Hi, we want a robotic lawn mower for ordinary family gardens, the kind that stays inside a buried boundary wire. Buyers have up to about 600 m² of lawn and don't want to think about it again until autumn. Plan on 20,000 a year. It will sell at around €450, so parts and assembly have to land near €160. We run moulding, machining and press work ourselves and assemble electronics. For castings, rubber, gears, extrusions, springs and coatings we have regular suppliers.

What it has to do: mow for 1.5 hours on a charge, climb 20°, cut a swath of at least 160 mm, and let the owner set the grass height by hand from 25 to 50 mm without tools. It lives outside all season and people will hose it down, so IP45. It will run into trees and toys, forwards and backwards, and must notice and survive that at full speed. The robotic mower safety standard, EN 50636-2-107, applies. The blades must stop within 2 seconds when somebody lifts the machine or hits the red stop button, and feet and fingers must be kept off them.

The dock is already settled. Its two sprung pins sit 50 mm apart, 71 mm above the ground, stand out 25 mm and give 21 V at 1.5 A. Its roof takes a machine up to 650 long, 420 wide and 270 high. Stay at 18 V, because our pack supplier builds for that. One person should be able to carry the mower up cellar steps, so 9.5 kg at most.

The designer's answer:

**What the lawn and the slope ask for**

The slope sizes the drive. At the 9.5 kg limit on 20°, with rolling resistance in grass taken as 0.15 of the load, the wheels must push 93 N × (0.34 + 0.14) = 45 N. The safety standard shapes most of the rest: a guarded cutter, a stop that doesn't rely on software, and lift sensing. The price rules out powered adjustments and expensive motors. At 20,000 a year, moulds pay for nearly every plastic piece.

**Where the wheels and the cutter stand**

Two driven wheels sit at the rear, two casters at the front and one cutting disc between them, 160 mm ahead of the axle. The battery lies behind the axle, which puts an estimated 68 % of the weight on the driven wheels.

One caster in the middle would be cheaper. At the centre of gravity, though, it would leave only about 107 mm from the centre line to the tipping line, against 134 mm with two casters 168 mm apart.

The wheels are 210 mm across. The lowest point of the battery hatch is then 41 mm above the ground. With 160 mm wheels the same body would have 16 mm and would drag through the grass at every cutting height.

**Driving 45 N through two wheels**

With a radius of 105 mm, 45 N is 2.4 N m a wheel. A brushed 42 mm planetary gearmotor gives 2.5 N m rated and 5 N m at its limit. It costs less than a brushless drive, which serves the price. At 30 rpm the mower runs at 0.33 m/s. The motors lie in line across the body with 12 mm between their tails, so the mower stays 364 mm wide.

The gearbox shaft shouldn't carry the wheel. Each stainless axle runs in its own two sealed bearings, 19 mm apart, in a glass-filled nylon housing. The wheel's middle overhangs the outer bearing by 27 mm, so that bearing carries 2.4 times the wheel load. A 3 mm cross pin joins the axle to the 8 mm motor shaft. At 5 N m it sees 625 N on each of two sections, or 88 MPa.

**A cutter that gives way**

Three small blades swing on a 150 mm disc and sweep 180 mm. A rigid bar would pass every stone's blow to the motor shaft. A 2.4 g blade folds back instead, and carries only 0.7 J at 3,100 rpm. It pulls on its screw with 0.0024 kg × (325 rad/s)² × 0.072 m = 18 N. A 50 W brushless motor drives the disc directly at 0.15 N m.

The disc is glass-filled nylon, with brass inserts moulded in for the blade screws. A polypropylene shield travels with the cutter, so its rim stays 6 mm below the blades at every height. The rim is closed at the sides. At front and rear it is a comb with 8 mm slots, which pass grass but not a 12 mm finger.

**Setting the height by hand**

A motor for the height would cost money and add nothing the brief asks for. Turning a lead screw directly would take 3.3 turns for 40 mm, so no simple dial could show the height. A knob with a 72-tooth gear drives an 18-tooth pinion on a screw of 12 mm lead. The cutter then moves 40 mm in 300° of knob, with nine settings 5 mm apart.

A lead this steep on a 10 mm screw can run back under load, so a sprung ball holds each step. The cutter slides on two 8 mm stainless rods. A rubber bellows closes the opening in the floor. The knob sits under a cover held by magnets, which lifts off by hand.

**Feeling a bump from any side**

A sprung front bumper would miss everything behind. Instead the whole shell floats 10 mm fore and aft on four rubber posts and turns 0.8° to each side, and its tail bows out past the rest of the body. At full speed the mower carries ½ × 8.2 × 0.33² = 0.45 J. The posts, at an estimated 6.5 N/mm together, absorb 0.33 J over the float; the braking wheels must take the rest. Two magnets in the shell move over three-axis Hall sensors, which show the direction of the hit.

A tongue on the skirt reaches under the front of the chassis, and at the tail a lug rides on a sleeve round a guide screw, so lifting the mower by its shell can't pull the posts off. The tail stands 14 mm behind that screw's head, which leaves the whole float free in reverse. With only 4 mm, something upright behind the mower would meet the screw when the posts had taken just ½ × 6,500 × 0.004² = 0.05 J.

**Keeping water out**

The boards sit in one ASA tub with an ASA lid and a silicone gasket between them. The pack has its own pocket, with a hatch and a foam gasket. Lift, bump and stop are read by magnets through closed walls, so none of them needs a moving seal. The wheel axles have lip seals, and the knob shaft has an O-ring.

**How the pieces are made**

ASA takes the sun, so shell, tub and lid are moulded in it. A thermoformed shell would need 18 bosses glued in, or 360,000 a year. The caster forks are stamped from 2 mm stainless steel. Axles and spindles are turned. Wheels, axle housings, forks and bushes are the same on left and right, which halves their tools.

**Power, stop and leads**

Ten 18650 cells, five in series and two in parallel, hold 18 V × 4.4 Ah = 79 Wh. At 1.5 A they recharge in 2.9 hours plus the final taper. The charging diode takes part of the dock's 21 V, so the five cells stop short of their full 4.2 V; what capacity that costs has to be worked out.

The stop button carries two magnets over two Hall sensors. Each channel permits running only within a band of field, so a lost magnet or a broken wire also stops the mower. Either channel opens both a relay and a MOSFET, and a resistor then brakes the disc.

Leads run along the tub's walls, with a loop to the moving blade motor. One cable joins lid and tub. The skirt grips the charging lead, so the shell's float doesn't work its crimps.

**Assembly and service**

Drive units and casters go on the tub first, then the cutter carriage, bridge and gears, then boards and lid. Pack, shield, disc and wheels follow, and the shell goes on near the end. Casters unscrew from below without opening the tub. The pack comes out through a hatch, and each blade has one screw.

**Check against the brief**

- 600 m²: to be tested. It sweeps at most 0.18 × 0.33 × 3,600 = 214 m² an hour, and overlap will cost much of that.
- 1.5 hours: to be tested. A full pack allows 53 W for that time; the budget is 45 W, before the wheel brakes take their share.
- 20° slope: torque met in a steady climb at 8.2 kg, 2.0 of 2.5 N m. At the mass limit it isn't shown: 2.4 N m rests on a guessed 0.15 for grass. That has to be measured, or the gearmotor made stronger. A turn on the slope draws on the 5 N m limit. Grip to be tested; with 68 % of the weight on the driven wheels, it needs a friction of about 0.6. Standing still there after a stop: missed, the mower creeps.
- Swath: met. The blades sweep 180 mm, and the shield's comb is open over 170 mm.
- Grass height: met, 20 to 60 mm.
- Size: met as drawn, 598 × 364 × 244 mm; the tail's skirt and the wider body must stay within 650 × 420 mm.
- Mass: met as drawn, an estimated 8.2 kg; tail skirt, wheel brakes and wider body may add 1.3 kg at most.
- Dock: met for the pins, not shown for a full charge. The contact plates are 26 × 17 mm, centred on the pins, and still cover them when the shell is turned 0.8°.
- 18 V: met.
- Boundary wire: to be tested. The board that reads it sits in the tub's nose.
- A season outside: not shown. Band and bezel (PC), skirt and wheels (PP) need UV-stable grades and a weathering test.
- IP45, the 2-second stop, the blade guard and the rest of EN 50636-2-107, and the bump at full speed: to be tested. A lift by the tail's grip leaves the casters loaded, so only the tilt sensor can notice it. Whether that trips early enough, yet not on a 20° slope, is still to be settled; otherwise the tail needs its own lift sensor.
- Noticing a bump in reverse: missed for things lower than 162 mm. The shell's tail ends at that height, so they pass under it and meet the tub or the wheels. The tail needs a skirt of its own, hung from the shell behind tub and wheels, with room for a hand to reach the tub's grip. The tail's bow leaves about 4 mm for its wall. It costs another mould, and how low it can hang without grounding at the foot of a 20° slope has to be worked out.
- €160: not costed. Brushed drives, hand-set height, shared left and right pieces and moulded housings serve it.

Weak spots, which I accept except where I name a change:
- The posts alone don't stop a full-speed bump. At 9.5 kg the wheels must take 0.52 − 0.33 = 0.19 J within the float. Either a sum shows before release that they brake in time, or the posts must be stiffer.
- After a stop on a steep slope the mower creeps, by an estimated 1 cm/s at 20°. That is 36 m in an hour, enough to cross the wire and reach a road, so the gearmotors need brakes that hold without current. These cost money and battery power, and the body must grow wider for them, since the battery's leads rise through the 12 mm between the motors' tails; the dock has 56 mm to spare. Which brake, and how much width it takes, has to be worked out.
- The height drive needs its grease; dry, the knob turns stiffly.
- The controller doesn't know the cutting height; only the dial shows it.

The model below still has the open tail and no wheel brakes. It can't be released until both changes are in.

design.py (build123d, millimetres) builds the pieces and their assembly, and ends with product, the parts list, where each made piece names the folder of its shop programs. Its other words: bodies: what moves as one, the first standing still; joins: how the copies of a body hold; joints: a tree, each at 0 in the pose drawn; holds_by: the pair that keeps a setting, or hand, or load; loose: taken away before the rest moves; lifted: off the floor for this move; stops: copies that meet at the end of a range; couples: gears, screws, belts and cables; followers: pushed along until they touch; rolls: how it runs on the floor; springs: their two ends; cables: drawn only; order: each copy with the way it comes from, and how far; show: about six seconds of the product at work; along: threaded on before the wire is fixed; slings: cloth or cord fast to two bodies; limbs: a latch, tab or flap that bends as part of its piece; yearly: how many are made in a year; spec: the ratings, loads, sizes and flows of such a product; turn: leaves its place by turning; drives: what moves each axis; tools: tool points with their payload; unit: two parts of one bought reducer or screw. Part 1 of 3:

FILE: design.py
"""Robotic lawn mower. x runs to the rear, z up; the origin lies on the ground under the middle of the axle."""
import math
from functools import cache

from build123d import *


CUT = Mode.SUBTRACT
UP, DOWN, FORE, AFT, LEFT, RIGHT = (0, 0, 1), (0, 0, -1), (-1, 0, 0), (1, 0, 0), (0, -1, 0), (0, 1, 0)


def both(*places):
    """Each place on the left and on the right."""
    return [(p[0], side * p[1], *p[2:]) for p in places for side in (-1, 1)]


def around(radius, count, start=0):
    return [(radius * math.cos(a), radius * math.sin(a)) for a in (math.radians(start + k * 360 / count) for k in range(count))]


# ---------------------------------------------------------------- sizes
# Thread-forming screws: pilot hole, clearance hole, boss
PILOT_4, CLEAR_4, BOSS_4 = 3.1, 4.4, 8.4
PILOT_3, CLEAR_3, BOSS_3 = 2.3, 3.3, 6.4
MAGNET_D, MAGNET_H = 6, 3
PCB = 1.6
LEAST_DRAFT, EDGE_R = 0.55, 4

# Skin. Half of the plan at the foot of the side wall, which leans in above it.
PLAN = [(-443, 0), (-441, 55), (-434, 100), (-419, 128), (-396, 148), (-364, 161), (-320, 169), (-270, 174), (-200, 179), (-130, 182), (-40, 183), (60, 183)]
PLAN_Z, PLAN_END, LEAN = 45, 133, 0.02
TAIL_BOW = 28  # the tail bows out past grip and guide screw by more than the float, so that the shell alone meets an upright obstacle in reverse too
# Roof: x, height on the centre line, fall at 100 to the side
ROOF = [(-400, 191, 5), (-360, 205, 6), (-320, 216, 8), (-250, 226, 9), (-170, 234, 10), (-100, 239, 9), (-40, 243, 6), (20, 243, 4)]
# Ribs from the middle of the nose to the root of the fender: crease, sill and shoulder, and the y at which the rib runs on over the roof
RIBS = [((-443, 0, 95), (-404, 0, 144), (-381, 0, 197), 0),
        ((-441, 56, 95), (-402, 46, 144), (-379, 38, 197), 12),
        ((-436, 106, 95), (-394, 85, 145), (-372, 72, 197), 24),
        ((-411, 143, 97), (-370, 113, 146), (-350, 95, 198), 37),
        ((-360, 163, 101), (-325, 126, 150), (-308, 103, 201), 52),
        ((-280, 172, 112), (-258, 136, 160), (-246, 109, 207), 70),
        ((-212, 177, 122), (-197, 145, 170), (-184, 114, 213), 87),
        ((-165, 180, 126), (-157, 151, 174), (-137, 119, 218), 103),
        ((-143, 181, 126), (-138, 153, 176), (-111, 123, 221), 119)]
# Fender: radius of its lip about the axle, the angles of the ribs' handles on it, and its lanes (share of the way from root to lip, y at the tail)
LIP_R, LIP_Y = 137, 181
FENDER = [183, 166, 153, 150, 147, 139, 133, 131, 127, 120, 113, 103]
LANES = [(0.25, 135), (0.6, 160), (1.3, 205), (2, 250)]
TAIL = [(8, 245, 241, 0), (58, 236, 231, 0), (101, 204, 201, 0.7), (128, 162, 161, 1.05), (142, 115, 115, 1.05)]  # x, z in the middle and at the side, share of the bow

# Shell. Outlines are corners (x, y or z, radius).
SHELL_WALL = 3.2
ARCH_R, ARCH_FRONT, TAIL_Z = 128, -122, 162
RIM_LINE = [(-500, 86, 0), (-357, 95, 12), (-312, 46, 0), (-274, 46, 0), (-269, 40, 0), (ARCH_FRONT - 1, 47, 0)]
WINDOW = [(-430, 141, 0), (-350, 145.5, 150), (-197, 170, 12), (-139, 212, 1.5), (-335, 188, 200), (-430, 186, 0)]
FENDER_RIBS = (146, 163)
GATE_PAD = (-8, 0, 243.7)  # level spot for the mould's gate on the crown
SKIRT_SCREWS = both((-428, 58), (-408, 120), (-371, 145))
# Band
BAND_DEPTH, BAND_WALL, BAND_LAP, BAND_NOSE = 3.4, 2.4, 5, -403
BAND_EDGE = [(-365, 44, 20), (-352, 73, 20), (-322, 91, 30), (-246, 98, 0), (-100, 110, 0)]
BAND_SCREWS = both((-358, 38, 189), (-240, 93, 196), (-172, 98, 203))
PANE, PANE_DEPTH = [(-398.6, -391, 71), (-383.4, -375, 66)], 0.5  # lower and upper edge of the front pane: x in the middle, x and y at its ends
# Skirt and contacts
SKIRT_FOOT, SKIRT_LIP, SKIRT_LIP_TOP, SKIRT_WALL = 37, 3, 44.5, 2.7
SKIRT_FLANGE, FLANGE_END = 88.5, -363
TONGUE_END, TONGUE_GAP, BEAM_X, LEAD_CLIP_X = -346, 2.5, -386, -398
POCKET_X, POCKET_W, POCKET_Z = -432, 92, (57, 85)
CONTACT_Y, CONTACT_Z, CONTACT = 25, 71, (26, 17, 1)
STUD_HOLE = 4.7  # takes the flange of a weld stud ISO 13918 M3
# Bezel
BEZEL = [(-322, 66, 20), (-125, 88, 70), (-70, 56, 22)]
WELL = [(-257, 54, 8), (-122, 71, 50), (-81, 48, 18)]
BEZEL_WALL, WELL_FOOT, WELL_TILT, WELL_SLOPE = 2.5, 221.5, 5, 25
BEZEL_MAGNETS, BEZEL_SEAT = both((-298, 58)), 208
# Shell float. The posts, 6.5 N/mm together, and the braking wheels take up a bump at full speed within the float.
FLOAT, FLOAT_TURN = 10, 0.8
POSTS, POST_H, STUD_COLLAR, STUD_BALL, STUD_NECK = both((-290, 84), (65, 60)), 30, 2, 8, 5
PEGS, PEG_D, PEG_END = both((-335, 68)), 10, 162
GUIDE_X, GUIDE_Z, GUIDE_D, LUG = 109, 153, 8, 3

# Chassis. The outline is the tub's outer wall at the joint.
CHASSIS = [(-370, 63, 14), (-341, 97, 20), (-269, 112, 60), (108, 112, 18)]
TUB_WALL, TUB_DRAFT, JOINT_Z, FLANGE_W, FLANGE_T = 3.5, 1.5, 142, 6, 6
FLOOR_Z, KEEL_Z, KEEL_X, FENCES = 96, 56, -50, (-235, -160, -85)
GROOVE_W, GROOVE_H, GROOVE_OUT, CORD = 4, 3.4, 1.5, 3
LID_SCREWS = both((-378.5, 44), (-255, 122), (-160, 122), (-60, 122), (55, 122), (118, 78))
LID_EAR, DOWELS, DOWEL_D = 10.4, [(-207, -122), (80, 122)], 4
GRIP_X, GRIP_W, LID_TAB = 133, 110, (-130, 128.5)
LID_WALL, DECK_Z, HOOD_Z, CONSOLE_Z = 3, 160, 190, 225.5
HOOD = [(-350, 65, 62), (-76, 65, 20)]
# Console
CONSOLE = [(-229, 31, 2), (-108, 45, 14)]
CONSOLE_SLOPE = 8
BUTTON_X, BUTTON, BUTTON_TOP, BUTTON_TRAVEL = -133, (34, 74, 12), 233.5, 4.5
RECESS_Z, RECESS_GAP = 218.5, 0.3
HOOK_W, HOOK_Z, HOOK_GRIP, STOP_Y, STOP_MAGNET_Z = 8, 214, 0.8, 13, 223.2
BUTTON_SPRING = (13, 0.8, BUTTON_TOP - 3 - RECESS_Z)  # outer diameter, wire, fitted length
KEYS, KEY = both((-165, 7), (-165, 21)), (8, 10)
LENS_X, LENS = -201, (34, 46, 1.2)
PANEL_TOP, PANEL_SCREWS = 214, both((-221, 21), (-179, 27))
RAIN_PINS = both((-93, 6))
# Battery of 2 x 5 cells 18650
PACK, PACK_X, PACK_Z = (68, 95, 39), 61, 57.6
BAY, PAD, PAD_GAP = (70, 97.4), (30, 50, 5), 3.5
BAY_ROOF = PACK_Z + PACK[2] + PAD_GAP
PLUG_ROOM, PLUG_ROOF = (24, 84), 78  # ahead of the pack, for its lead and plug
MOUTH, HATCH_X = (BAY[0] + PLUG_ROOM[0], BAY[1]), PACK_X - PLUG_ROOM[0] / 2
HATCH_SCREWS = both(*((HATCH_X + dx, 60) for dx in (-43, 0, 43)))
GASKET_T, GASKET_GAP, HATCH_T, HATCH_RIB = 3, 1.9, 3, 10
PACK_SOCKET_X, PACK_SOCKET, PACK_PITCH = 13, (13.8, 7.2), 4.2  # Mini-Fit, three poles in a row
SWITCH_AT, VENT_AT, CHARGE_AT = (62, -90), (62, 90), (-315, 0)
CHARGE_DROP, CHARGE_TAIL = 17.5, 22  # where the lead leaves the angled M8 plug
# Boards
MAIN_X, MAIN_Z, MAIN = 63, 112, (74, 172)
MAIN_POSTS, MAIN_BOSSES = both((33, 78), (93, 78)), both((63, 36))
WIRE_X, WIRE_Z, WIRE = -347, 108, (28, 104)
WIRE_SCREWS = both((-339, 47), (-355, 17))
HALL, HALL_AT, HALL_SCREWS = (51, 16), 20.5, [(13, 0), (33, 0)]
BUMP_Z, LEAD_CLIPS = 150, (-255, -205)
# Leads that lie in clips, and the share of its diameter that a clip pinches each to
CHARGE_LEAD, BUMP_LEAD, CLIP_PINCH, CLIP_L = 4.2, 4, 0.85, 10

# Drive
AXLE_Z, TRACK = 105, 320
WHEEL_R, TYRE_R, BARREL_R, TYRE_W, LUGS = 105, 99, 94, 36, 12
WHEEL_Y = TRACK / 2 - 20
HUB_Z, CROSS_W, CROSS_TURN, CAP_R, CAP_Z, CATCH_Z = (3, 24), 36, 6, 19.4, 40.5, 34.5
MOTOR_Y, MOTOR_PCD = 94, 35  # 42 mm gearmotor: four M4 on a 35 circle, pilot 25, shaft 8
AXLE_D, AXLE_FLATS, AXLE_END, PIN_AT = 12, 9, 82, 7.5
BEARING_GAP, BEARING_6802, BEARING_6901, SEAL, MOTOR_PILOT, MOTOR_PILOT_D = 13.5, (15, 24, 5), (12, 24, 6), (12, 22, 5), 2, 25
SPACER, SEAL_TRACK = BEARING_GAP - 0.1, AXLE_D - 0.05
COLLAR_Y, COLLAR_R, HOUSING_R = 121, 24, 33
SEAL_AT = MOTOR_PILOT + 2 * BEARING_GAP + BEARING_6802[2] + BEARING_6901[2] + 2
FACE_GROOVE = (54.8, 49.2, 1.5)  # for an O-ring 50 x 2

# Casters
CASTERS, TRAIL, ROLLER_R, ROLLER_W, DROP = both((-310, 84)), 20, 35, 26, 10
FORK_T, FORK_GAP, FORK_TOP, FORK_BEND = 2, 32, 81, 2
SPINDLE_D, BUSH_BORE, BUSH_D, BUSH_Z, BUSH_FLANGE, BUSH_EAR, TOWER_D = 8, 8.1, 14, (88, 112), 3.5, 23, 20
CLIP_Z, SPINDLE_TOP, LIFT_Z = BUSH_Z[1] + DROP, 127, 135
BUSH_SCREWS = [place for x, y in CASTERS for place in ((x - BUSH_EAR, y), (x, y - math.copysign(BUSH_EAR, y)))]
BEARING_626 = (6, 19, 6)

# Cutter, drawn at a height of cut of 40
DISC_X, CUT_Z, LIFT = -160, 40, 20
DISC_R, PIVOT_R, DISC_SEAT, BLADE, BLADE_HOLE = 75, 65, 51, (35, 18, 0.6), 10.5
HUB_PCD, SET_SCREW_Z, SHAFT_L, INSERT = 25, 63, 24, (7, 8)
CUP_R, CUP_Z, CUP_FLOOR, CUP_TOP = 33.5, 72, 4, 148
BLADE_MOTOR_PCD, SHIELD_SCREWS, SHIELD_Z, SHIELD_R = 38, around(27, 4, 30), 64, 100
GUARD, COMB_SLOT, COMB_PITCH, COMB_SLOTS = 6, 8, 8, 15  # the shield's rim reaches this far under the blades; its slots pass grass, and no 12 mm finger
SCRAPER_R, OPENING_R, NECK_R, NECK_Z = 34.4, 36.5, 39, 106
RODS, ROD_D, ROD_FOOT, SLEEVE_Z, SLEEVE_BORE = both((-205, 42)), 8, 91, (126, 152), 8.2
SPARE, END_PLAY = 1, 0.5  # beyond each end of the lift; along the lead screw
BRIDGE_Z, BRIDGE_T = SLEEVE_Z[1] + LIFT + SPARE, 2
LEAD_X, LEAD, NUT_SCREW_Y = -217, 12, 12
MODULE, PINION_TEETH, GEAR_TEETH, GEAR_Z, GEAR_W, GEAR_PLAY = 1.5, 18, 72, 178, 7, 0.3
PINION_HUB = (BRIDGE_Z + BRIDGE_T + END_PLAY, GEAR_Z + 4)
KNOB_X = LEAD_X - MODULE * (PINION_TEETH + GEAR_TEETH) / 2 - GEAR_PLAY
KNOB_TURN = LIFT / LEAD * 360 * PINION_TEETH / GEAR_TEETH
KNOB_R, KNOB_ROOF, KNOB_SHAFT, KNOB_FLAT, DETENT_R, BALL_D, BALL_Z, STEPS = 22, 202, 10, 3.5, 14.5, 5, 200.2, 9
SLEEVE_TOP, GEAR_JOURNAL, GEAR_FOOT, TIMING_R = HOOD_Z + 6, 8, BRIDGE_Z - END_PLAY, 30
DETENT_SPRING = (5, 0.7, 8.4)


# ---------------------------------------------------------------- shapes
def mix(a, b, share):
    return a + (b - a) * share


def lean(length, degrees):
    return abs(length) * math.tan(math.radians(degrees))


def mirrored(half):
    """The whole outline from its right half, anticlockwise."""
    return [(x, -y, r) for x, y, r in half] + half[::-1]


def oblong(length, width, radius, x=0, y=0):
    return [(x + a * length / 2, y + b * width / 2, radius) for a, b in ((-1, -1), (1, -1), (1, 1), (-1, 1))]


def outline(corners, inset=0, z=0):
    """A closed wire through anticlockwise corners (x, y, radius), drawn in by inset."""
    corners, ends, edges = [(*corner, 0)[:3] for corner in corners], [], []
    for before, (x, y, r), after in zip(corners[-1:] + corners, corners, corners[1:] + corners[:1]):
        a, b = Vector(x - before[0], y - before[1]).normalized(), Vector(after[0] - x, after[1] - y).normalized()
        turn, inward = math.atan2(a.cross(b).Z, a.dot(b)), Vector(-(a + b).Y, (a + b).X).normalized()
        at, sign = Vector(x, y, z) + inward * (inset / math.cos(turn / 2)), math.copysign(1, turn)
        r = r and max(r - sign * inset, 0.3)
        run = r * abs(math.tan(turn / 2))
        ends.append((at - a * run, at + inward * (sign * r * (1 / math.cos(turn / 2) - 1)), at + b * run, r))
    for (start, middle, end, r), following in zip(ends, ends[1:] + ends[:1]):
        if r:
            edges.append(Edge.make_three_point_arc(start, middle, end))
        edges.append(Edge.make_line(end, following[0]))
    return Wire(edges)


def prism(corners, z0, z1, draft=0, inset=0):
    """The outline at z0, carried to z1 and narrowed by the draft."""
    if not draft:
        return Solid.extrude(Face(outline(corners, inset, z0)), (0, 0, z1 - z0))
    return Solid.make_loft([outline(corners, inset, z0), outline(corners, inset + lean(z1 - z0, draft), z1)], True)


def across(corners, inset=0, half=300):
    """A side view (x, z), carried right across the mower."""
    return Plane.XZ * prism(corners, -half, half, inset=inset)


def turned(profile):
    """A section (r, z) or (r, z, radius), revolved about z."""
    return Solid.revolve(Plane.XZ * Face(outline(profile)), 360, Axis.Z)


def peg(d, z0, z1, draft=0):
    """A round of diameter d at z0, narrowed by the draft towards z1."""
    return turned([(0, z0), (d / 2, z0), (d / 2 - lean(z1 - z0, draft), z1), (0, z1)])


def tube(d, bore, z0, z1):
    return turned([(bore / 2, z0), (d / 2, z0), (d / 2, z1), (bore / 2, z1)])


def seat(d, floor, mouth, draft=0):
    """A bore of diameter d at its floor, with a lead-in at its mouth."""
    lead, wide = math.copysign(0.5, mouth - floor), d / 2 + lean(mouth - floor, draft)
    return turned([(0, floor), (d / 2, floor), (wide, mouth - lead), (wide + 0.4, mouth), (0, mouth)])


def hexagon(flats, z0, z1):
    return prism([(*p, 0) for p in around(flats / math.sqrt(3), 6)], z0, z1)


def flatted(d, flats, z0, z1, draft=0):
    return peg(d, z0, z1, draft) & prism(oblong(2 * d, flats, 0), z0, z1, draft)


def rib(a, b, thick, z0, z1):
    """A drafted wall from a to b, with its root at z0."""
    run = Vector(*b[:2]) - Vector(*a[:2])
    return Location((*a[:2], 0), math.degrees(math.atan2(run.Y, run.X))) * prism(oblong(run.length, thick, 0, run.length / 2), z0, z1, 0.6)


def lead_clip(x, y, z, d, thick, root, tip, brace=0):
    """Two hanging fingers, which pinch a lead of diameter d at the height z. Their tips lead it in; long fingers have a brace at their back."""
    slot = CLIP_PINCH * d / 2
    middle = slot + thick / 2 - lean(root - z, 0.6)
    mouth = across([(-slot - 0.6, tip), (slot + 0.6, tip), (slot - 0.2, tip + 2), (0.2 - slot, tip + 2)], half=CLIP_L)
    fingers = [rib((-CLIP_L / 2, side), (CLIP_L / 2, side), thick, root, tip) - Rot(0, 0, 90) * mouth for side in (-middle, middle)]
    braces = [rib((0, side * middle), (0, side * (middle + brace)), thick, root, tip + 2) for side in (-1, 1) if brace]
    return [Pos(x, y) * wall for wall in fingers + braces]


def rounded(solid, depth, edges):
    """A housing's body at a depth below its outside, with these edges rounded."""
    return solid.fillet(max(EDGE_R - depth, 1.5), edges)


def at(places, shape):
    return [Pos(*place[:2]) * shape for place in places]


def facing(point, way):
    """A place whose z axis points that way."""
    return Location(Plane(point, (0, 1, 0) if way[0] else (1, 0, 0), way))


def tangent(line, k):
    return sum(((line[i + 1] - line[i]).normalized() for i in (k - 1, k) if 0 <= i < len(line) - 1), Vector()).normalized()


# ---------------------------------------------------------------- skin
def roof(x, y):
    a, b = next(((a, b) for a, b in zip(ROOF, ROOF[1:]) if x <= b[0]), ROOF[-2:])
    share = (x - a[0]) / (b[0] - a[0])
    return Vector(x, y, mix(a[1], b[1], share) - mix(a[2], b[2], share) * (y / 100) ** 2)


def handles():
    """The handles of each rib, which climbs from below the crease over shoulder and roof to the tail."""
    def tail(y):
        bow = TAIL_BOW * (1 - (y / PLAN[-1][1]) ** 2)
        return [Vector(x + share * bow, y, mix(middle, side, min(y / 100, 1) ** 2)) for x, middle, side, share in TAIL]

    ribs = []
    for *points, lane in RIBS:
        crease, sill, shoulder = map(Vector, points)
        turn = roof(mix(shoulder.X, -45, 0.5), lane)
        top = [mix(shoulder, turn, min(run / (turn - shoulder).length, most)) for run, most in ((12, 0.3), (45, 0.65))]
        ribs.append([*(mix(crease, sill, s) for s in (-0.5, 0.25, 0.85)), *(mix(sill, shoulder, s) for s in (0, 0.15, 0.55, 0.87, 1)),
                     *(roof(p.X, p.Y) for p in top), turn, roof(-42, lane), *tail(lane)])
    root = ribs[-1]
    lip = [Vector(LIP_R * math.cos(math.radians(a)), max(LIP_Y, p.Y + 35), AXLE_Z + LIP_R * math.sin(math.radians(a))) for a, p in zip(FENDER, root)]
    ribs += [[mix(a, b, share) for a, b in zip(root, lip)] + tail(y) for share, y in LANES]
    return [[Vector(p.X, -p.Y, p.Z) for p in line] for line in ribs[:0:-1]] + ribs


def skin(depth):
    """The top surface, lofted through the ribs, at a depth below the outside."""
    net = handles()
    net = [[p - tangent(line, j).cross(tangent([other[j] for other in net], i)).normalized() * depth for j, p in enumerate(line)] for i, line in enumerate(net)]
    count, sections = len(net[0]), []
    knots = [0] * 3 + list(range(count - 2)) + [count - 3] * 3
    for k in range(3 * (len(net) - 3) + 1):
        i = min(k // 3, len(net) - 4)
        t = k / 3 - i
        shares = [(1 - t) ** 3, 3 * t ** 3 - 6 * t * t + 4, -3 * t ** 3 + 3 * t * t + 3 * t + 1, t ** 3]
        blend = [sum((net[i + m][j] * (share / 6) for m, share in enumerate(shares)), Vector()) for j in range(count)]
        sections.append(Wire([Edge.make_bspline(blend, knots, 3)]))
    return Shell.make_loft(sections).face()


def hull(depth, z0=15, z1=270, slope=LEAN):
    """What lies within the side wall, at a depth below the outside."""
    half = [*PLAN, (PLAN_END - depth, PLAN[-1][1])]
    line = [Vector(x, -y) for x, y in half[:0:-1]] + [Vector(x, y) for x, y in half]
    runs = [sum((b - a).length for a, b in zip(line[:k], line[1:])) for k in range(len(line))]
    inward = [tangent(line, k).cross(Vector(UP)) for k in range(len(line))]
    rings = [[p + n * (depth + (z0 - PLAN_Z) * LEAN + (z - z0) * slope) + Vector(0, 0, z) for p, n in zip(line, inward)] for z in (z0, z1)]
    walls = [Edge.make_spline(ring, parameters=runs) for ring in rings]
    tails = [Edge.make_three_point_arc(wall @ 1, mix(wall @ 1, wall @ 0, 0.5) + Vector(TAIL_BOW, 0), wall @ 0) for wall in walls]
    return Solid.make_loft([Wire([wall.trim(0, 0.5), wall.trim(0.5, 1), tail]) for wall, tail in zip(walls, tails)], True)


@cache
def body(depth):
    """The mower's outer body, shrunk by a depth."""
    return min(hull(depth, 15 - depth).split(skin(depth), keep=Keep.ALL), key=lambda solid: solid.center().Z)


def below_rim(rise=0):
    """All that lies under the shell's lower edge and its wheel arches."""
    top = AXLE_Z + ARCH_R
    arch = [(ARCH_FRONT + 2, top, 113), (79, top, ARCH_R - 3), (115, TAIL_Z, 0), (220, TAIL_Z, 0)]
    return across([*RIM_LINE, *arch, (220, 0, 0), (RIM_LINE[0][0], 0, 0)][::-1], -rise)


def band_side():
    """The band in side view, without its lap: the window, and all above it."""
    nose, knee, heel, tip = WINDOW[:4]
    return [nose, knee, heel, (*tuple(mix(Vector(*heel[:2]), Vector(*tip[:2]), 1.05))[:2], 0), (tip[0] + 3, 250, 0), (nose[0], 250, 0)]


# ---------------------------------------------------------------- outside
def make_shell():
    with BuildPart() as shell:
        add(body(0))
        add(body(SHELL_WALL), mode=CUT)
        add(across(WINDOW), mode=CUT)
        # Rebate for the bezel, with two ears for its magnets
        ledge = prism(mirrored(BEZEL), 190, 260, inset=-2.5) & body(1.5)
        add(ledge - body(5))
        add(prism(mirrored(BEZEL), 190, 260, inset=-0.5) - body(BEZEL_WALL + 0.1), mode=CUT)
        add(prism(mirrored(BEZEL), 195, 260, inset=4.5) - at(BEZEL_MAGNETS, peg(19, 190, 265)), mode=CUT)
        add([cup & body(4) for cup in at(BEZEL_MAGNETS, turned([(0, BEZEL_SEAT - 4.6), (4.6, BEZEL_SEAT - 4.6), (7, BEZEL_SEAT - 1.5), (7.3, 225), (0, 225)]))])
        add(at(BEZEL_MAGNETS, turned([(0, BEZEL_SEAT - MAGNET_H), (3.05, BEZEL_SEAT - MAGNET_H), (3.05, BEZEL_SEAT), (4.9, BEZEL_SEAT), (5.2, 222), (0, 222)])), mode=CUT)
        # Ribs under the fenders
        for _, y in both(*((0, y) for y in FENDER_RIBS)):
            add(rib((-115, y), (PLAN_END, y), 3, 250, 150) & body(1.5))
        add(below_rim(), mode=CUT)
        add(Pos(*GATE_PAD) * peg(7, 0, -2))
        # Bosses for skirt, band, posts and collision magnets, and the ribs that brace the pegs
        post_top = DECK_Z + POST_H + 2 * STUD_COLLAR
        bosses = at(SKIRT_SCREWS, peg(BOSS_4 - 0.6, SKIRT_FLANGE, 140, -0.6)) + at(POSTS, peg(BOSS_4 - 0.6, post_top, 245, -0.6)) + at(PEGS, peg(PEG_D, PEG_END, 225, -0.6))
        bosses += [Pos(x, y) * peg(BOSS_3 - 0.4, z, 240, -0.6) for x, y, z in BAND_SCREWS]
        bosses += [rib(a, b, 2.5, 225, 180) & across([(-345, 177), (-285, 197), (-285, 230), (-345, 230)]) for a, b in zip(PEGS, POSTS)] + [rib(*PEGS, 2.5, 225, HOOD_Z + 4)]
        add([boss & body(1.5) for boss in bosses])
        add(at(SKIRT_SCREWS, peg(PILOT_4 + 0.1, SKIRT_FLANGE, SKIRT_FLANGE + 15, LEAST_DRAFT)), mode=CUT)
        add([Pos(x, y) * peg(PILOT_4 + 0.1, post_top, roof(x, y).Z - 3.5 if x < 0 else 220) for x, y in POSTS], mode=CUT)
        add([Pos(x, y) * peg(PILOT_3, z, z + 10) for x, y, z in BAND_SCREWS], mode=CUT)
        add(at(PEGS, turned([(0, PEG_END), (3.05, PEG_END), (3.05, PEG_END + MAGNET_H), (2.6, PEG_END + MAGNET_H), (2.2, 202), (0, 202)])), mode=CUT)
        # Lug under the tail, which slides and turns on the guide sleeve; two webs brace it against the tail
        x, foot, root = GUIDE_X + FLOAT + LUG / 2, GUIDE_Z - 7.5, GUIDE_Z + 50
        webs = [rib((x, y), (x + 30, y), 2.8, root, foot) & across([(x - 1, foot + 1), (x + 29, TAIL_Z + 3), (x + 29, root), (x - 1, root)]) for _, y in both((0, 12))]
        add([wall & body(1.5) for wall in (rib((x, -15), (x, 15), LUG + 2 * lean(root - GUIDE_Z, 0.6), root, foot), *webs)])
        add(facing((GUIDE_X, 0, GUIDE_Z), AFT) * peg(GUIDE_D + 0.4, 0, 20), mode=CUT)
    return shell.part


def make_band():
    lower, upper = (Edge.make_three_point_arc((x, -y, 130), (middle, 0, 130), (x, y, 130)) for middle, x, y in PANE)
    pane = Face(Wire([lower, Edge.make_line(lower @ 1, upper @ 1), upper, Edge.make_line(upper @ 0, lower @ 0)]))
    with BuildPart() as band:
        add(body(BAND_DEPTH) & across(band_side(), -BAND_LAP))
        add(body(BAND_DEPTH + BAND_WALL), mode=CUT)
        add(Solid.extrude(pane, (0, 0, 70)) - body(BAND_DEPTH + PANE_DEPTH), mode=CUT)  # the sunk pane in the nose
        add(prism(mirrored(BAND_EDGE), 120, 265) - at(BAND_SCREWS, peg(15, 110, 270)), mode=CUT)
        split(bisect_by=Plane.YZ.offset(BAND_NOSE))  # flat for the gate
        # Cups that take the shell's bosses
        add([(Pos(x, y) * peg(10.6, z - 2, 240, -1)) & body(BAND_DEPTH + BAND_WALL / 2) for x, y, z in BAND_SCREWS])
        add([Pos(x, y) * turned([(0, z - 3), (CLEAR_3 / 2, z - 3), (CLEAR_3 / 2, z), (3.3, z), (4, 240), (0, 240)]) for x, y, z in BAND_SCREWS], mode=CUT)
    return band.part


def skirt_side():
    nose, knee, heel, tail = RIM_LINE[:4]
    return [(nose[0], SKIRT_FOOT - 0.3, 0), (tail[0] + 5, SKIRT_FOOT - 0.3, 0), (tail[0] - 2.5, tail[1], 0), heel, knee, nose]


def contact_pocket(grow=0):
    """The pocket in the nose, which opens forward."""
    corners = oblong(POCKET_W, POCKET_Z[1] - POCKET_Z[0], 4, 0, sum(POCKET_Z) / 2)
    return Plane.YZ * prism(corners, POCKET_X + grow, POCKET_X - 25, -1, -grow)


def over_flange(depth):
    """The nose, from a depth under the top of the skirt's flange upward."""
    return across([(-500, SKIRT_FLANGE - depth), (FLANGE_END, SKIRT_FLANGE - depth), (FLANGE_END, 120), (-500, 120)])


def tongue(inset, z0, z1):
    return prism(mirrored([(FLANGE_END - 2, 62, 0), (TONGUE_END, 51, 3)]), z0, z1, inset=inset)


def make_skirt():
    half, foot, under = POCKET_W / 2 + 2.6, POCKET_Z[0] - 2.6, SKIRT_FLANGE - 3
    back = [(POCKET_X + 2.6 + (z - CONTACT_Z) * lean(1, LEAST_DRAFT), z) for z in (50, 90)]
    with BuildPart() as skirt:
        add(hull(0, 42, 110))
        add(hull(-SKIRT_LIP, 30, SKIRT_LIP_TOP))
        add(hull(SKIRT_WALL, 25, 115) - over_flange(3), mode=CUT)
        add(hull(-0.5, 20, SKIRT_LIP_TOP - 3), mode=CUT)
        # The shelf that is screwed to the shell
        add(hull(SKIRT_WALL, SKIRT_FLANGE, 115, -LEAN) & over_flange(3), mode=CUT)
        add(across(skirt_side(), 0.3), mode=Mode.INTERSECT)
        add(at(SKIRT_SCREWS, peg(CLEAR_4, 80, 95)), mode=CUT)
        # Pocket with a seat for each contact
        add(Plane.YZ * prism([(-half, foot, 6.6), (half, foot, 6.6), (half + 0.4, SKIRT_FLANGE - 1), (-half - 0.4, SKIRT_FLANGE - 1)], -460, -420) & across([(-470, 50), *back, (-470, 90)]) & hull(1.3))
        add(contact_pocket(), mode=CUT)
        for _, y in both((0, CONTACT_Y)):
            add(Plane.YZ * prism(oblong(*CONTACT[:2], 3, y, CONTACT_Z), POCKET_X - 1, POCKET_X + 0.5, inset=-0.15), mode=CUT)
            add(facing((POCKET_X, y, CONTACT_Z), AFT) * peg(STUD_HOLE, 0, 5), mode=CUT)
        # The shelf's tongue reaches under the tub, and carries it when the mower is lifted by its shell
        add(tongue(0, under, SKIRT_FLANGE))
        add(rib((BEAM_X, -128), (BEAM_X, 128), 2.2, SKIRT_FLANGE - 1, SKIRT_FLANGE + 16))
        for _, y in both((0, half - 1.2)):
            add(rib((BEAM_X, y), (TONGUE_END - 1, y), 2, SKIRT_FLANGE - 1, FLOOR_Z - TONGUE_GAP))
            add(rib((POCKET_X + 1.5, y), (TONGUE_END - 1, y), 2, under + 1, 60) & across([(POCKET_X, 62), (TONGUE_END, under - 5), (TONGUE_END, 90), (POCKET_X, 90)]))
        # Two fingers grip the charging lead, which runs between the ribs
        add(lead_clip(LEAD_CLIP_X, 0, CONTACT_Z, CHARGE_LEAD, 2.2, under + 1, CONTACT_Z - 4, brace=9))
    return skirt.part


def make_contact():
    with BuildPart() as contact:
        with BuildSketch():
            RectangleRounded(*CONTACT[:2], 3)
        extrude(amount=CONTACT[2])
    return contact.part


def well(grow, z0=0):
    """The bezel's well, which rises and widens from a sloping foot."""
    return Pos(0, 0, WELL_FOOT) * Rot(0, -WELL_TILT, 0) * prism(mirrored(WELL), z0, 38, -WELL_SLOPE, 11.2 - grow - z0 * lean(1, WELL_SLOPE))


def make_bezel():
    with BuildPart() as bezel:
        add(prism(mirrored(BEZEL), 190, 260) & body(-0.3))
        add(body(BEZEL_WALL), mode=CUT)
        add(well(2.6) & body(1.5))
        add(well(0, -2), mode=CUT)
        # Sockets for the magnets that keep it on
        add([socket & body(1.5) for socket in at(BEZEL_MAGNETS, peg(9.2, BEZEL_SEAT, 225, -1))])
        add(at(BEZEL_MAGNETS, peg(MAGNET_D + 0.1, BEZEL_SEAT, BEZEL_SEAT + MAGNET_H)), mode=CUT)
    return bezel.part


TYRE_SEAT = [(BARREL_R + rise, TYRE_W / 2 + z) for rise, z in ((-0.4, -TYRE_W / 2), (0, -2), (1, -1.2), (1, 1.2), (0, 2), (-0.4, TYRE_W / 2))]  # its ridge keys the tyre


def catch_windows(grow, top):
    return [Rot(0, 0, 22.5 + 90 * k) * prism(oblong(6, 9, 0, CAP_R), HUB_Z[1] - 5, top, 1, -grow) for k in range(4)]


def make_wheel():
    low, high = HUB_Z
    with BuildPart() as wheel:
        # Barrel, raised ring, dish, hub, and the pocket for the nut
        add(turned([(BARREL_R - 3, 0), *TYRE_SEAT, (87.5, TYRE_W), (83, 39.5, 1.5), (64.5, 39.5, 1), (62.5, 34.5), (28.5, 34.5), (24, CAP_Z, 1), (CAP_R + 1.7, CAP_Z), (CAP_R + 1.6, CAP_Z - 1.5),
                    (CAP_R + 0.7, CAP_Z - 1.5), (CAP_R + 0.5, high), (0, high), (0, low), (9.3, low), (9.6, high - 3), (CAP_R + 2.7, high - 3, 2), (CAP_R + 3, 36), (23.8, 36), (27, 32),
                    (64.5, 32), (66.5, 36.8), (82, 36.8), (86.5, 33.2), (BARREL_R - 3.5, 33.2)]))
        # Catches for the cap, each over a window
        catch = turned([(CAP_R + 0.1, CATCH_Z), (CAP_R + 1.2, CATCH_Z), (CAP_R + 1.2, CAP_Z - 1.6), (CAP_R + 0.6, CAP_Z - 1.6), (CAP_R + 0.1, 37.5)])
        add([catch & window for window in catch_windows(-0.5, CAP_Z)])
        add([window & peg(2 * CAP_R + 1.6, high - 4, CATCH_Z, 0.6) for window in catch_windows(0, CAP_Z)], mode=CUT)
        # The cross in the dish
        for turn in (CROSS_TURN, CROSS_TURN + 90):
            add((Rot(0, 0, turn) * prism(oblong(132, CROSS_W, 0), 34, 36.3, 20, -0.3)) & turned([(38, 33.5), (63.6, 33.5), (63.6, 37), (40, 37)]))
            add((Rot(0, 0, turn) * prism(oblong(132, CROSS_W, 0), 31, 33.8, 20, 1)) & turned([(40.5, 31), (63, 31), (62, 34), (42, 34)]), mode=CUT)
        # Ribs
        spoke = rib((8, 0), (BARREL_R - 1.5, 0), 2.2, 38, 8) & turned([(8, 5), (93, 5), (93, 34.5), (86, 34.5), (82, 37.5), (66, 37.5), (63.5, 34.2), (27, 34.2), (24.5, 37), (CAP_R + 1.8, 37), (CAP_R + 1.6, high - 1.5), (8, high - 1.5)])
        with PolarLocations(0, 8):
            add(spoke)
        add(peg(AXLE_D + 0.2, 0, high) & prism(oblong(20, AXLE_FLATS + 0.15, 0), 0, 30), mode=CUT)
        add(peg(AXLE_D + 1.2, low, low + 0.5, 50) & prism(oblong(20, AXLE_FLATS + 0.15, 0), 0, 30), mode=CUT)
    return wheel.part


def make_tyre():
    middle = TYRE_W / 2
    lug = [(TYRE_R - 2, -4.2, 0), (WHEEL_R, -2.4, 1), (WHEEL_R, 2.4, 1), (TYRE_R - 2, 4.2, 0)]
    with BuildPart() as tyre:
        add(turned([(TYRE_R - 0.6, 0, 1.5), (TYRE_R, middle), (TYRE_R - 0.6, TYRE_W, 1.5), *TYRE_SEAT[::-1]]))
        with PolarLocations(0, LUGS):
            add(prism(lug, middle, TYRE_W - 2, 1))
        with PolarLocations(0, LUGS, 180 / LUGS):  # the inner row
            add(prism(lug, middle, 2, 1))
    return tyre.part


def make_wheel_cap():
    with BuildPart() as cap:
        add(turned([(0, CAP_Z - 2), (CAP_R - 1.7, CAP_Z - 2), (CAP_R - 1.5, 32), (CAP_R - 0.4, 32), (CAP_R + 0.5, CATCH_Z - 0.6), (CAP_R + 0.5, CATCH_Z - 0.1), (CAP_R, CATCH_Z - 0.1), (CAP_R, CAP_Z - 1.5),
                    (CAP_R + 1.4, CAP_Z - 1.5), (CAP_R + 1.3, CAP_Z, 0.5), (0, CAP_Z)]))
        add(prism(oblong(2, 6, 0, -CAP_R - 1.2), CAP_Z - 2, CAP_Z), mode=CUT)  # notch to prise it off
    return cap.part


def make_stop_button():
    length, width, radius = BUTTON
    foot, ceiling, end = RECESS_Z + BUTTON_TRAVEL, BUTTON_TOP - 3, width / 2
    barb, top = end + RECESS_GAP + HOOK_GRIP, Plane((0, 0, BUTTON_TOP), z_dir=(-0.06, 0, 1))
    hook = [(end - 1.5, foot + 1), (end - 1.1, HOOK_Z - 3.5), (end, HOOK_Z - 3.5), (barb, HOOK_Z - 0.6), (barb, HOOK_Z), (end + 0.1, HOOK_Z), (end, foot), (end - 0.3, foot + 1)]
    with BuildPart() as button:
        add(prism(oblong(length, width, radius), foot, BUTTON_TOP + 3, 1))
        split(bisect_by=top, keep=Keep.BOTTOM)
        fillet(button.faces().sort_by(Axis.Z)[-1].edges(), 1.2)
        add(prism(oblong(length, width, radius), foot, BUTTON_TOP, 1, 1.5).split(top.offset(-2.2), Keep.BOTTOM), mode=CUT)
        # It hangs on a hook at each end and is free to rock, and a push at either end brings both magnets far enough down to stop the mower
        with PolarLocations(0, 2):
            add((Plane.YZ * prism(hook, -HOOK_W, HOOK_W)) & prism(oblong(HOOK_W, 100, 0), foot + 1, HOOK_Z - 4, LEAST_DRAFT))
        # Sockets of the magnets (south pole down), and the peg that the spring goes round
        add(at(both((0, STOP_Y)), peg(9, ceiling + 1.5, STOP_MAGNET_Z, 1)) + [peg(9.4, ceiling, foot + 0.3, 1), peg(BUTTON_SPRING[0] + 1, ceiling + 1.5, ceiling)])
        add(at(both((0, STOP_Y)), turned([(0, foot), (3.05, foot), (3.05, STOP_MAGNET_Z + MAGNET_H), (2.6, STOP_MAGNET_Z + MAGNET_H), (2.5, ceiling + 0.8), (0, ceiling + 0.8)])), mode=CUT)
        add(peg(6.6, foot, ceiling + 0.8, 1), mode=CUT)
    return button.part


def make_keymat():
    """Bonded under the console all round; its rim stands on the panel board and takes the push."""
    under = CONSOLE_Z - LID_WALL
    sheet = oblong(18, 62, 2, KEYS[0][0])
    with BuildPart() as mat:
        add(prism(sheet, under, PANEL_TOP))
        add(prism(sheet, PANEL_TOP, under - 1, 1, 1.6), mode=CUT)
        add(at(KEYS, prism(oblong(*KEY, 2.5), under, CONSOLE_Z + 1.2, 2)))
        add(at(KEYS, peg(4, under - 1, PANEL_TOP + 5.5, 2)))
    return mat.part


def make_lens():
    with BuildPart() as lens:
        with BuildSketch():
            RectangleRounded(*LENS[:2], 3)
        extrude(amount=LENS[2])
    return lens.part


# ---------------------------------------------------------------- chassis
def tub_body(depth, top=JOINT_Z):
    """The tub's outside shrunk by a depth: a deep keel under the axle, and a high floor over disc and casters."""
    step = [(-500, 0, 0), (KEEL_X + 4, 0, 0), (KEEL_X, FLOOR_Z, 3), (-500, FLOOR_Z, 0)]
    tub = (prism(mirrored(CHASSIS), top, KEEL_Z + depth, TUB_DRAFT, depth - lean(top - JOINT_Z, TUB_DRAFT)) - across(step, -depth)).solid()
    keel, floor = (tub.faces().filter_by(Axis.Z).sort_by(Axis.Z)[k] for k in (0, 1))
    return rounded(tub, depth, [*keel.edges(), *(edge for edge in floor.edges() if edge.center().X < KEEL_X - 10)])


def bay(grow):
    """The battery's pocket and the room for its plug, which open downward."""
    room = oblong(PLUG_ROOM[0] + 10, PLUG_ROOM[1], 3, PACK_X - (BAY[0] + PLUG_ROOM[0]) / 2 + 5)
    return prism(oblong(*BAY, 3, PACK_X), KEEL_Z + grow / 5, BAY_ROOF + grow, 0.6, -grow) + prism(room, KEEL_Z + grow / 5, PLUG_ROOF + grow, 0.6, -grow)


def on_axle(side, y):
    return facing((0, side * y, AXLE_Z), (0, side, 0))


def motor_bore(side):
    return on_axle(side, COLLAR_Y) * peg(2 * COLLAR_R, 0, -17, 0.6)


def wall_beside(x, y):
    """Where the tub's wall is nearest to a screw of the lid."""
    return min(max(x, CHASSIS[0][0] + 1.5), CHASSIS[-1][0] - 1.5), min(max(y, 1.5 - CHASSIS[-1][1]), CHASSIS[-1][1] - 1.5)


def hall_screws(sensors):
    return [(x + dx, y + dy) for x, y in sensors for dx, dy in HALL_SCREWS]


def make_tub():
    plan, floor, keel = mirrored(CHASSIS), FLOOR_Z + TUB_WALL, KEEL_Z + TUB_WALL
    with BuildPart() as tub:
        add(tub_body(0))
        # Flange, screw bosses, and the grip at the tail
        add(prism(plan, JOINT_Z, JOINT_Z - FLANGE_T, 1, -FLANGE_W))
        add(at(LID_SCREWS, turned([(0, JOINT_Z - 14), (BOSS_4 / 2 - 0.2, JOINT_Z - 14), (BOSS_4 / 2, JOINT_Z - 3), (LID_EAR / 2 - 0.1, JOINT_Z - 3), (LID_EAR / 2, JOINT_Z), (0, JOINT_Z)])))
        add(at(DOWELS, peg(LID_EAR, JOINT_Z, JOINT_Z - 4, 1)))
        add([rib(place, wall_beside(*place), 2.4, JOINT_Z - 1, JOINT_Z - 13) for place in LID_SCREWS])
        grip = oblong(GRIP_X - 100, GRIP_W, 6, (GRIP_X + 100) / 2)
        add(prism(grip, JOINT_Z, JOINT_Z - 18, 1) - prism(grip, JOINT_Z - 20, JOINT_Z - 3, 1, 2.6))
        # Collars and bosses for the drive units
        for side in (-1, 1):
            add(on_axle(side, COLLAR_Y) * peg(2 * COLLAR_R + 7.6, 0, -12, -0.6))
            add([on_axle(side, COLLAR_Y) * boss for boss in at(around(HOUSING_R, 4, 45), peg(BOSS_4, 0, -12, -0.6))])
            add([on_axle(side, COLLAR_Y) * rib(a, b, 2.4, -12, -1) for a, b in zip(around(COLLAR_R + 2, 4, 45), around(HOUSING_R - 3, 4, 45))])
        add(tub_body(TUB_WALL, JOINT_Z + 5), mode=CUT)
        add(prism(plan, JOINT_Z, JOINT_Z - GROOVE_H, 1, -GROOVE_OUT - GROOVE_W / 2) - prism(plan, JOINT_Z - 5, JOINT_Z + 1, 1, GROOVE_W / 2 - GROOVE_OUT - 0.1), mode=CUT)
        add(at(LID_SCREWS, peg(PILOT_4 + 0.1, JOINT_Z, JOINT_Z - 15, LEAST_DRAFT)) + at(DOWELS, seat(DOWEL_D + 0.2, JOINT_Z - 7, JOINT_Z, LEAST_DRAFT)), mode=CUT)
        add([motor_bore(side) for side in (-1, 1)], mode=CUT)
        add([on_axle(side, COLLAR_Y) * hole for side in (-1, 1) for hole in at(around(HOUSING_R, 4, 45), peg(PILOT_4, 0, -11))], mode=CUT)
        # Battery pocket, bosses of its hatch, and the main board's pedestals
        add(bay(2.5))
        add(at(HATCH_SCREWS, peg(BOSS_4, keel - 1, KEEL_Z + 14.5, 1)) + at(MAIN_BOSSES, peg(BOSS_3, BAY_ROOF + 1, MAIN_Z, 1)))
        add(at(MAIN_POSTS, turned([(0, keel - 1), (8.5, keel - 1), (5.8, MAIN_Z - 10), (BOSS_3 / 2, MAIN_Z - 10), (BOSS_3 / 2 - 0.1, MAIN_Z), (0, MAIN_Z)])))
        add([bay(0), *at(HATCH_SCREWS, peg(PILOT_4, KEEL_Z, KEEL_Z + 12)), *at(MAIN_POSTS, peg(12, KEEL_Z, MAIN_Z - 12.5, 3.5))], mode=CUT)
        add(at(MAIN_POSTS + MAIN_BOSSES, peg(PILOT_3, MAIN_Z - 10, MAIN_Z)), mode=CUT)
        add(prism(oblong(*PACK_SOCKET, 0, PACK_SOCKET_X), PLUG_ROOF - 1, PLUG_ROOF + 3, inset=-0.15), mode=CUT)
        add([*at([SWITCH_AT, VENT_AT], peg(12.3, KEEL_Z, keel)), Pos(*CHARGE_AT) * peg(12.3, FLOOR_Z, floor)], mode=CUT)
        # Neck for the bellows, seats for rods and lead screw
        add(Pos(DISC_X, 0) * peg(2 * NECK_R + 0.2, floor - 1, NECK_Z, 0.6))
        add(at(RODS, turned([(0, ROD_FOOT - 2.5), (6.6, ROD_FOOT - 2.5), (6.8, FLOOR_Z + 1), (6.6, NECK_Z - SPARE), (0, NECK_Z - SPARE)])))
        add(Pos(LEAD_X, 0) * turned([(0, FLOOR_Z - 3), (5.6, FLOOR_Z - 3), (5.8, FLOOR_Z + 1), (5.6, NECK_Z), (0, NECK_Z)]))
        add(at(WIRE_SCREWS, peg(BOSS_3, floor - 1, WIRE_Z, 1)) + at(BUSH_SCREWS, peg(BOSS_3, floor - 1, FLOOR_Z + 14, 1)))
        # Closed caster towers with their gussets, and the pedestals of the lift sensors
        gussets = [rib((0, 0), end, 2.4, floor - 1, LIFT_Z) & turned([(0, floor - 1), (50, floor - 1), (50, floor + 3), (8, LIFT_Z - 4), (0, LIFT_Z - 4)]) for end in ((-45, 0), (0, -45), (0, 45))]
        pedestal = turned([(0, floor - 1), (6.3, floor - 1), (5, LIFT_Z - 9), (BOSS_3 / 2, LIFT_Z - 9), (BOSS_3 / 2 - 0.1, LIFT_Z), (0, LIFT_Z)])
        tower = peg(TOWER_D, floor - 1, LIFT_Z - 1.8, 0.6) + gussets + at(HALL_SCREWS, pedestal) + rib(*HALL_SCREWS, 2.4, floor - 1, LIFT_Z - 12)
        add([place & tub_body(1.5) for place in at(CASTERS, tower)])
        # A frame of ribs round the cutter, and fences that keep the leads along the walls
        add([rib((x, -97), (x, 97), 2.2, floor - 1, floor + 12) for x in FENCES[::2]] + [rib((FENCES[0], y), (KEEL_X - 6, y), 2.2, floor - 1, floor + 12) for _, y in both((0, 62))])
        add([rib((x, y), end, 2.2, floor - 1, NECK_Z - SPARE - 0.5) for x, y in RODS for end in ((FENCES[0], y), (x, math.copysign(62, y)), (x + 25, math.copysign(62, y)))])
        add([rib((x - 8, y), (x + 8, y), 2, floor - 1, floor + 14) for x, y in both(*((x, 97) for x in FENCES))])
        # The opening's lip runs close round the cup, and keeps clippings out of the bellows
        add(Pos(DISC_X, 0) * turned([(0, FLOOR_Z), (SCRAPER_R + 0.1, FLOOR_Z), (SCRAPER_R, FLOOR_Z + TUB_WALL / 2), (OPENING_R - 0.1, floor + 1), (OPENING_R, NECK_Z), (0, NECK_Z)]), mode=CUT)
        add([*at(RODS, seat(ROD_D - 0.08, ROD_FOOT, NECK_Z - SPARE)), Pos(LEAD_X, 0) * seat(6.2, FLOOR_Z - 0.5, NECK_Z), *at(WIRE_SCREWS, peg(PILOT_3, WIRE_Z - 9.5, WIRE_Z))], mode=CUT)
        add(at(CASTERS, seat(BUSH_D + 0.15 - 2 * lean(LIFT_Z - 4 - FLOOR_Z, LEAST_DRAFT), LIFT_Z - 4, FLOOR_Z, LEAST_DRAFT)) + at(BUSH_SCREWS, peg(PILOT_3, FLOOR_Z, FLOOR_Z + 11.5)), mode=CUT)
        add(at(hall_screws(CASTERS), peg(7.4, FLOOR_Z, LIFT_Z - 11.5, 2.5)) + at(hall_screws(CASTERS), peg(PILOT_3, LIFT_Z - 9, LIFT_Z)), mode=CUT)
    return tub.part


def lid_body(depth, foot=JOINT_Z):
    """The lid's outside shrunk by a depth: deck, hood over the lift, console."""
    deck, hood = (rounded(tier, depth, tier.faces().sort_by(Axis.Z)[-1].edges())
                  for tier in (prism(mirrored(CHASSIS), foot, DECK_Z - depth, 3, depth + 0.3), prism(mirrored(HOOD), DECK_Z - 5, HOOD_Z - depth, 2, depth)))
    return deck + hood + prism(mirrored(CONSOLE), CONSOLE_Z - depth, HOOD_Z - 5, -CONSOLE_SLOPE, depth - lean(depth, CONSOLE_SLOPE))


def button_recess(grow):
    return prism(oblong(*BUTTON, BUTTON_X), RECESS_Z - grow, CONSOLE_Z - grow / 2, -0.6, -RECESS_GAP - grow)


def hook_way(side, grow=0):
    """The slot for a hook of the stop button, and the window that it catches in. Both lie outside the sealed wall, and drain the recess."""
    wall, width, floor = BUTTON[1] / 2 + RECESS_GAP, HOOK_W + 2 * RECESS_GAP, HOOK_Z - BUTTON_TRAVEL - 5
    slot = prism(oblong(width, 3.6, 0, BUTTON_X, side * (wall - 1.8)), HOOK_Z - 1, RECESS_Z + 0.5, -LEAST_DRAFT, 0.05 - grow)
    window = facing((BUTTON_X, side * (wall - 3.6), (floor + HOOK_Z) / 2), (0, side, 0)) * prism(oblong(width, HOOK_Z - floor, 0), -grow, 25, -LEAST_DRAFT, -grow)
    relief = facing((BUTTON_X, side * (wall + 3), HOOK_Z + 2), (0, side, 0)) * prism(oblong(width, 8, 0), -grow, 18, -LEAST_DRAFT, 0.3 - grow)
    return slot + window + relief

def make_lid():
    plan, deck, under = mirrored(CHASSIS), DECK_Z - LID_WALL, CONSOLE_Z - LID_WALL
    guide = facing((GUIDE_X, 0, GUIDE_Z), AFT)
    with BuildPart() as lid:
        add(lid_body(0))
        chamfer(lid.faces().sort_by(Axis.Z)[-1].edges(), 0.6)
        add([prism(plan, JOINT_Z, JOINT_Z + 3, 1, -FLANGE_W), *at(LID_SCREWS + DOWELS, peg(LID_EAR, JOINT_Z, JOINT_Z + 3, 1))])
        add(at(DOWELS, turned([(0, JOINT_Z - 6), (DOWEL_D / 2 - 1, JOINT_Z - 6), (DOWEL_D / 2 - 0.05, JOINT_Z - 4), (DOWEL_D / 2, JOINT_Z), (0, JOINT_Z)])))
        add(prism(oblong(20, 12, 1, LID_TAB[0], LID_TAB[1] - 6), JOINT_Z, JOINT_Z + 3, 1))  # tab for the gate
        add(lid_body(LID_WALL, JOINT_Z - 1), mode=CUT)
        add(prism(plan, JOINT_Z, JOINT_Z - 1.1, 0, -GROOVE_OUT - 1) - prism(plan, JOINT_Z - 2, JOINT_Z + 1, 0, 1 - GROOVE_OUT))  # tongue on the gasket
        add(at(LID_SCREWS, peg(CLEAR_4, JOINT_Z, JOINT_Z + 3)), mode=CUT)
        # Console: recess of the stop button, key holes, lens seat, board bosses
        add([button_recess(2.2) & lid_body(1), *(prism(oblong(HOOK_W + 6, 20, 2, BUTTON_X, y), under + 0.5, HOOK_Z - BUTTON_TRAVEL - 7.4, 1) & lid_body(1) for _, y in both((0, 41.2))),
             *at(PANEL_SCREWS, peg(BOSS_3, under + 0.5, PANEL_TOP, 1))])
        add([button_recess(0), hook_way(-1), hook_way(1), *at(PANEL_SCREWS, peg(PILOT_3, PANEL_TOP, under))], mode=CUT)
        add(at(KEYS, prism(oblong(*KEY, 2.5), under - 1, CONSOLE_Z, inset=-0.2)), mode=CUT)
        add(prism(oblong(*LENS[:2], 3, LENS_X), CONSOLE_Z - LENS[2], CONSOLE_Z, inset=-0.15), mode=CUT)
        add(prism(oblong(*LENS[:2], 5, LENS_X), under - 1, CONSOLE_Z, inset=4), mode=CUT)
        add(at(RAIN_PINS, peg(3.1, HOOD_Z - LID_WALL, HOOD_Z)), mode=CUT)
        # Height knob: sleeve with the seat of an O-ring 10 x 1.5, detent tower, and a tick for each 5 mm
        add(Pos(KNOB_X, 0) * turned([(0, GEAR_Z + GEAR_W), (8, GEAR_Z + GEAR_W), (8.3, HOOD_Z - 1), (8.2, SLEEVE_TOP), (0, SLEEVE_TOP)]))
        add(Pos(KNOB_X + DETENT_R, 0) * peg(9, HOOD_Z - 1, BALL_Z + 0.3, 0.6))
        add([Pos(KNOB_X, 0) * seat(KNOB_SHAFT + 0.2, SLEEVE_TOP - 2, GEAR_Z + GEAR_W, LEAST_DRAFT), Pos(KNOB_X + DETENT_R, 0) * peg(BALL_D + 0.25, HOOD_Z, BALL_Z + 1)], mode=CUT)
        add(Pos(KNOB_X, 0) * seat(KNOB_SHAFT + 2.4, SLEEVE_TOP - 2.2, SLEEVE_TOP), mode=CUT)
        with Locations((KNOB_X, 0)), PolarLocations(KNOB_R + 5, STEPS, 180 - KNOB_TURN, 2 * KNOB_TURN, endpoint=True):
            add(prism(oblong(6, 1.4, 0), HOOD_Z, HOOD_Z - 0.5), mode=CUT)
        # Shell float: bosses of the posts, drained rings that stop the pegs, bosses of the collision boards, clips of their leads, boss of the guide
        add(at(POSTS, peg(BOSS_4, deck + 1, DECK_Z - 14, 1)) + at(hall_screws(PEGS), peg(BOSS_3, deck + 1, BUMP_Z, 1)))
        way = oblong(PEG_D + 2 * FLOAT + 1, PEG_D + 13, 11)
        add(at(PEGS, prism(way, DECK_Z - 1, DECK_Z + 7, 0.6, -2) - prism(way, DECK_Z - 2, DECK_Z + 8, -0.6, 0.1) - prism(oblong(20, 3, 0, -20), DECK_Z - 2, DECK_Z + 8, -0.6)))
        add([finger for x in LEAD_CLIPS for _, y in PEGS for finger in lead_clip(x, y, BUMP_Z + 2, BUMP_LEAD, 2, deck + 1, BUMP_Z - 1)])
        add([guide * peg(BOSS_4, 0, -16), rib((GUIDE_X - 16, 0), (105.5, 0), BOSS_4, deck + 1, GUIDE_Z), rib((106, 0), (GUIDE_X - 0.5, 0), 2.4, JOINT_Z + 2, GUIDE_Z - 3)])
        add([guide * peg(PILOT_4 + 0.1, 0, -14, LEAST_DRAFT), prism(oblong(20, 5, 2, GUIDE_X - 5), DECK_Z, DECK_Z - 1.8, 1)], mode=CUT)
        add([*at(POSTS, peg(PILOT_4 + 0.1, DECK_Z - 12, DECK_Z)), *at(hall_screws(PEGS), peg(PILOT_3, BUMP_Z, BUMP_Z + 8.8))], mode=CUT)
    return lid.part


def make_lid_gasket():
    path = outline(mirrored(CHASSIS), -GROOVE_OUT)
    with BuildPart() as gasket:
        with BuildSketch(Plane(path @ 0, z_dir=path % 0)):
            Circle(CORD / 2)
        sweep(path=path)
    return gasket.part


def make_hatch():
    top, plan = KEEL_Z - GASKET_GAP, oblong(MOUTH[0] + 17, 136, 8, HATCH_X)
    under = top - HATCH_T
    with BuildPart() as hatch:
        # A rim and two ribs keep it flat against the gasket and the pads
        add(prism(plan, top, under - HATCH_RIB, 0.6) - prism(plan, under, under - HATCH_RIB - 1, -0.6, 2.3))
        add([rib((HATCH_X + dx, -67), (HATCH_X + dx, 67), 2.2, under + 1, under - HATCH_RIB) for dx in (-21.5, 21.5)])
        add(at(HATCH_SCREWS, peg(9, top, KEEL_Z, 3)))
        add(prism(oblong(*BAY, 3, PACK_X), top, PACK_Z - 0.4, 2, 0.4) - prism(oblong(*BAY, 3, PACK_X), top, PACK_Z, -2, 2.2))  # spigot
        add(rib(*both((HATCH_X - MOUTH[0] / 2 + 1.3, PLUG_ROOM[1] / 2 - 4)), 1.8, top, PACK_Z - 0.4))  # locates the gasket's front
        add(at(HATCH_SCREWS, peg(CLEAR_4, under, KEEL_Z)), mode=CUT)
    return hatch.part


def make_hatch_gasket():
    with BuildPart() as gasket:
        with BuildSketch():
            RectangleRounded(MOUTH[0] + 11, MOUTH[1] + 10, 8)
            RectangleRounded(*MOUTH, 3, mode=CUT)
        extrude(amount=GASKET_T)
    return gasket.part


def make_battery_pad():
    with BuildPart() as pad:
        with BuildSketch():
            RectangleRounded(*PAD[:2], 5)
        extrude(amount=PAD[2])
    return pad.part


def make_shell_post():
    """A waisted rubber column with a ball socket in each end; its end faces bear on the studs' collars, so it bends when the shell moves."""
    half, ball = POST_H / 2, STUD_BALL / 2
    with BuildPart() as post:
        add(turned([(2.6, -half), (5.9, -half, 0.6), (6.9, 6 - half, 8), (5.2, 0, 8), (6.9, half - 6, 8), (5.9, half, 0.6), (2.6, half)]))
        for end in (-1, 1):
            add([peg(STUD_BALL - 1.6, end * half, end * (half - 5)), Pos(0, 0, end * (half - 6)) * Solid.make_sphere(ball)], mode=CUT)
    return post.part


def make_guide_sleeve():
    length = 2 * FLOAT + LUG
    with BuildPart() as sleeve:
        add(turned([(2.35, 0), (GUIDE_D / 2 - 0.5, 0), (GUIDE_D / 2 - 0.15, 0.6), (GUIDE_D / 2 + 0.07, length), (7, length), (6.9, length + 2.5), (2.1, length + 2.5)]))
    return sleeve.part


# ---------------------------------------------------------------- boards
def board(corners, holes, radius=CLEAR_3 / 2):
    with BuildPart() as card:
        add(prism(corners, 0, PCB))
        with Locations(*holes):
            Hole(radius, PCB + 1)
    return card.part


def shifted(places, x):
    return [(a - x, b) for a, b in places]


PANEL_X = KEYS[0][0]
BOARDS = {"main": (oblong(*MAIN, 3), shifted(MAIN_POSTS + MAIN_BOSSES, MAIN_X)),
          "wire": (oblong(*WIRE, 3), shifted(WIRE_SCREWS, WIRE_X)),
          "hall": (oblong(*HALL, 2, HALL_AT), HALL_SCREWS),
          "panel": (mirrored([(-61, 27, 2), (-16, 33, 2), (11, 33, 2), (20, 30.3, 2), (39, 30.3, 2)]), shifted(PANEL_SCREWS, PANEL_X))}


def make_main_board():
    return board(*BOARDS["main"])


def make_wire_board():
    return board(*BOARDS["wire"])


def make_hall_board():
    return board(*BOARDS["hall"])


def make_bump_board():
    return board(*BOARDS["hall"])


def make_panel_board():
    return board(*BOARDS["panel"])


# ---------------------------------------------------------------- drive unit; z runs outward from the gearmotor's face
FLANGE_AT, WHEEL_AT = COLLAR_Y - MOTOR_Y, WHEEL_Y - MOTOR_Y
FLATS_FROM, FLATS_TO = WHEEL_AT + HUB_Z[0], WHEEL_AT + HUB_Z[1] - 0.2
AXLE_COLLAR, AXLE_NOSE, AXLE_BORE, WHEEL_THREAD, PIN_BORE, PIN_L = 17, 3, 15, 8, 2.98, 16
BEARINGS_AT, JOURNALS = (MOTOR_PILOT + BEARING_GAP, MOTOR_PILOT + 2 * BEARING_GAP + BEARING_6802[2]), (BEARING_6802[0] + 0.01, BEARING_6901[0] + 0.01)
BORE_FLOOR, PILOT_SEAT, TRACK_FROM = SEAL_AT - 1.9, (MOTOR_PILOT_D + 0.04, MOTOR_PILOT + 0.3), SEAL_AT - 1.5
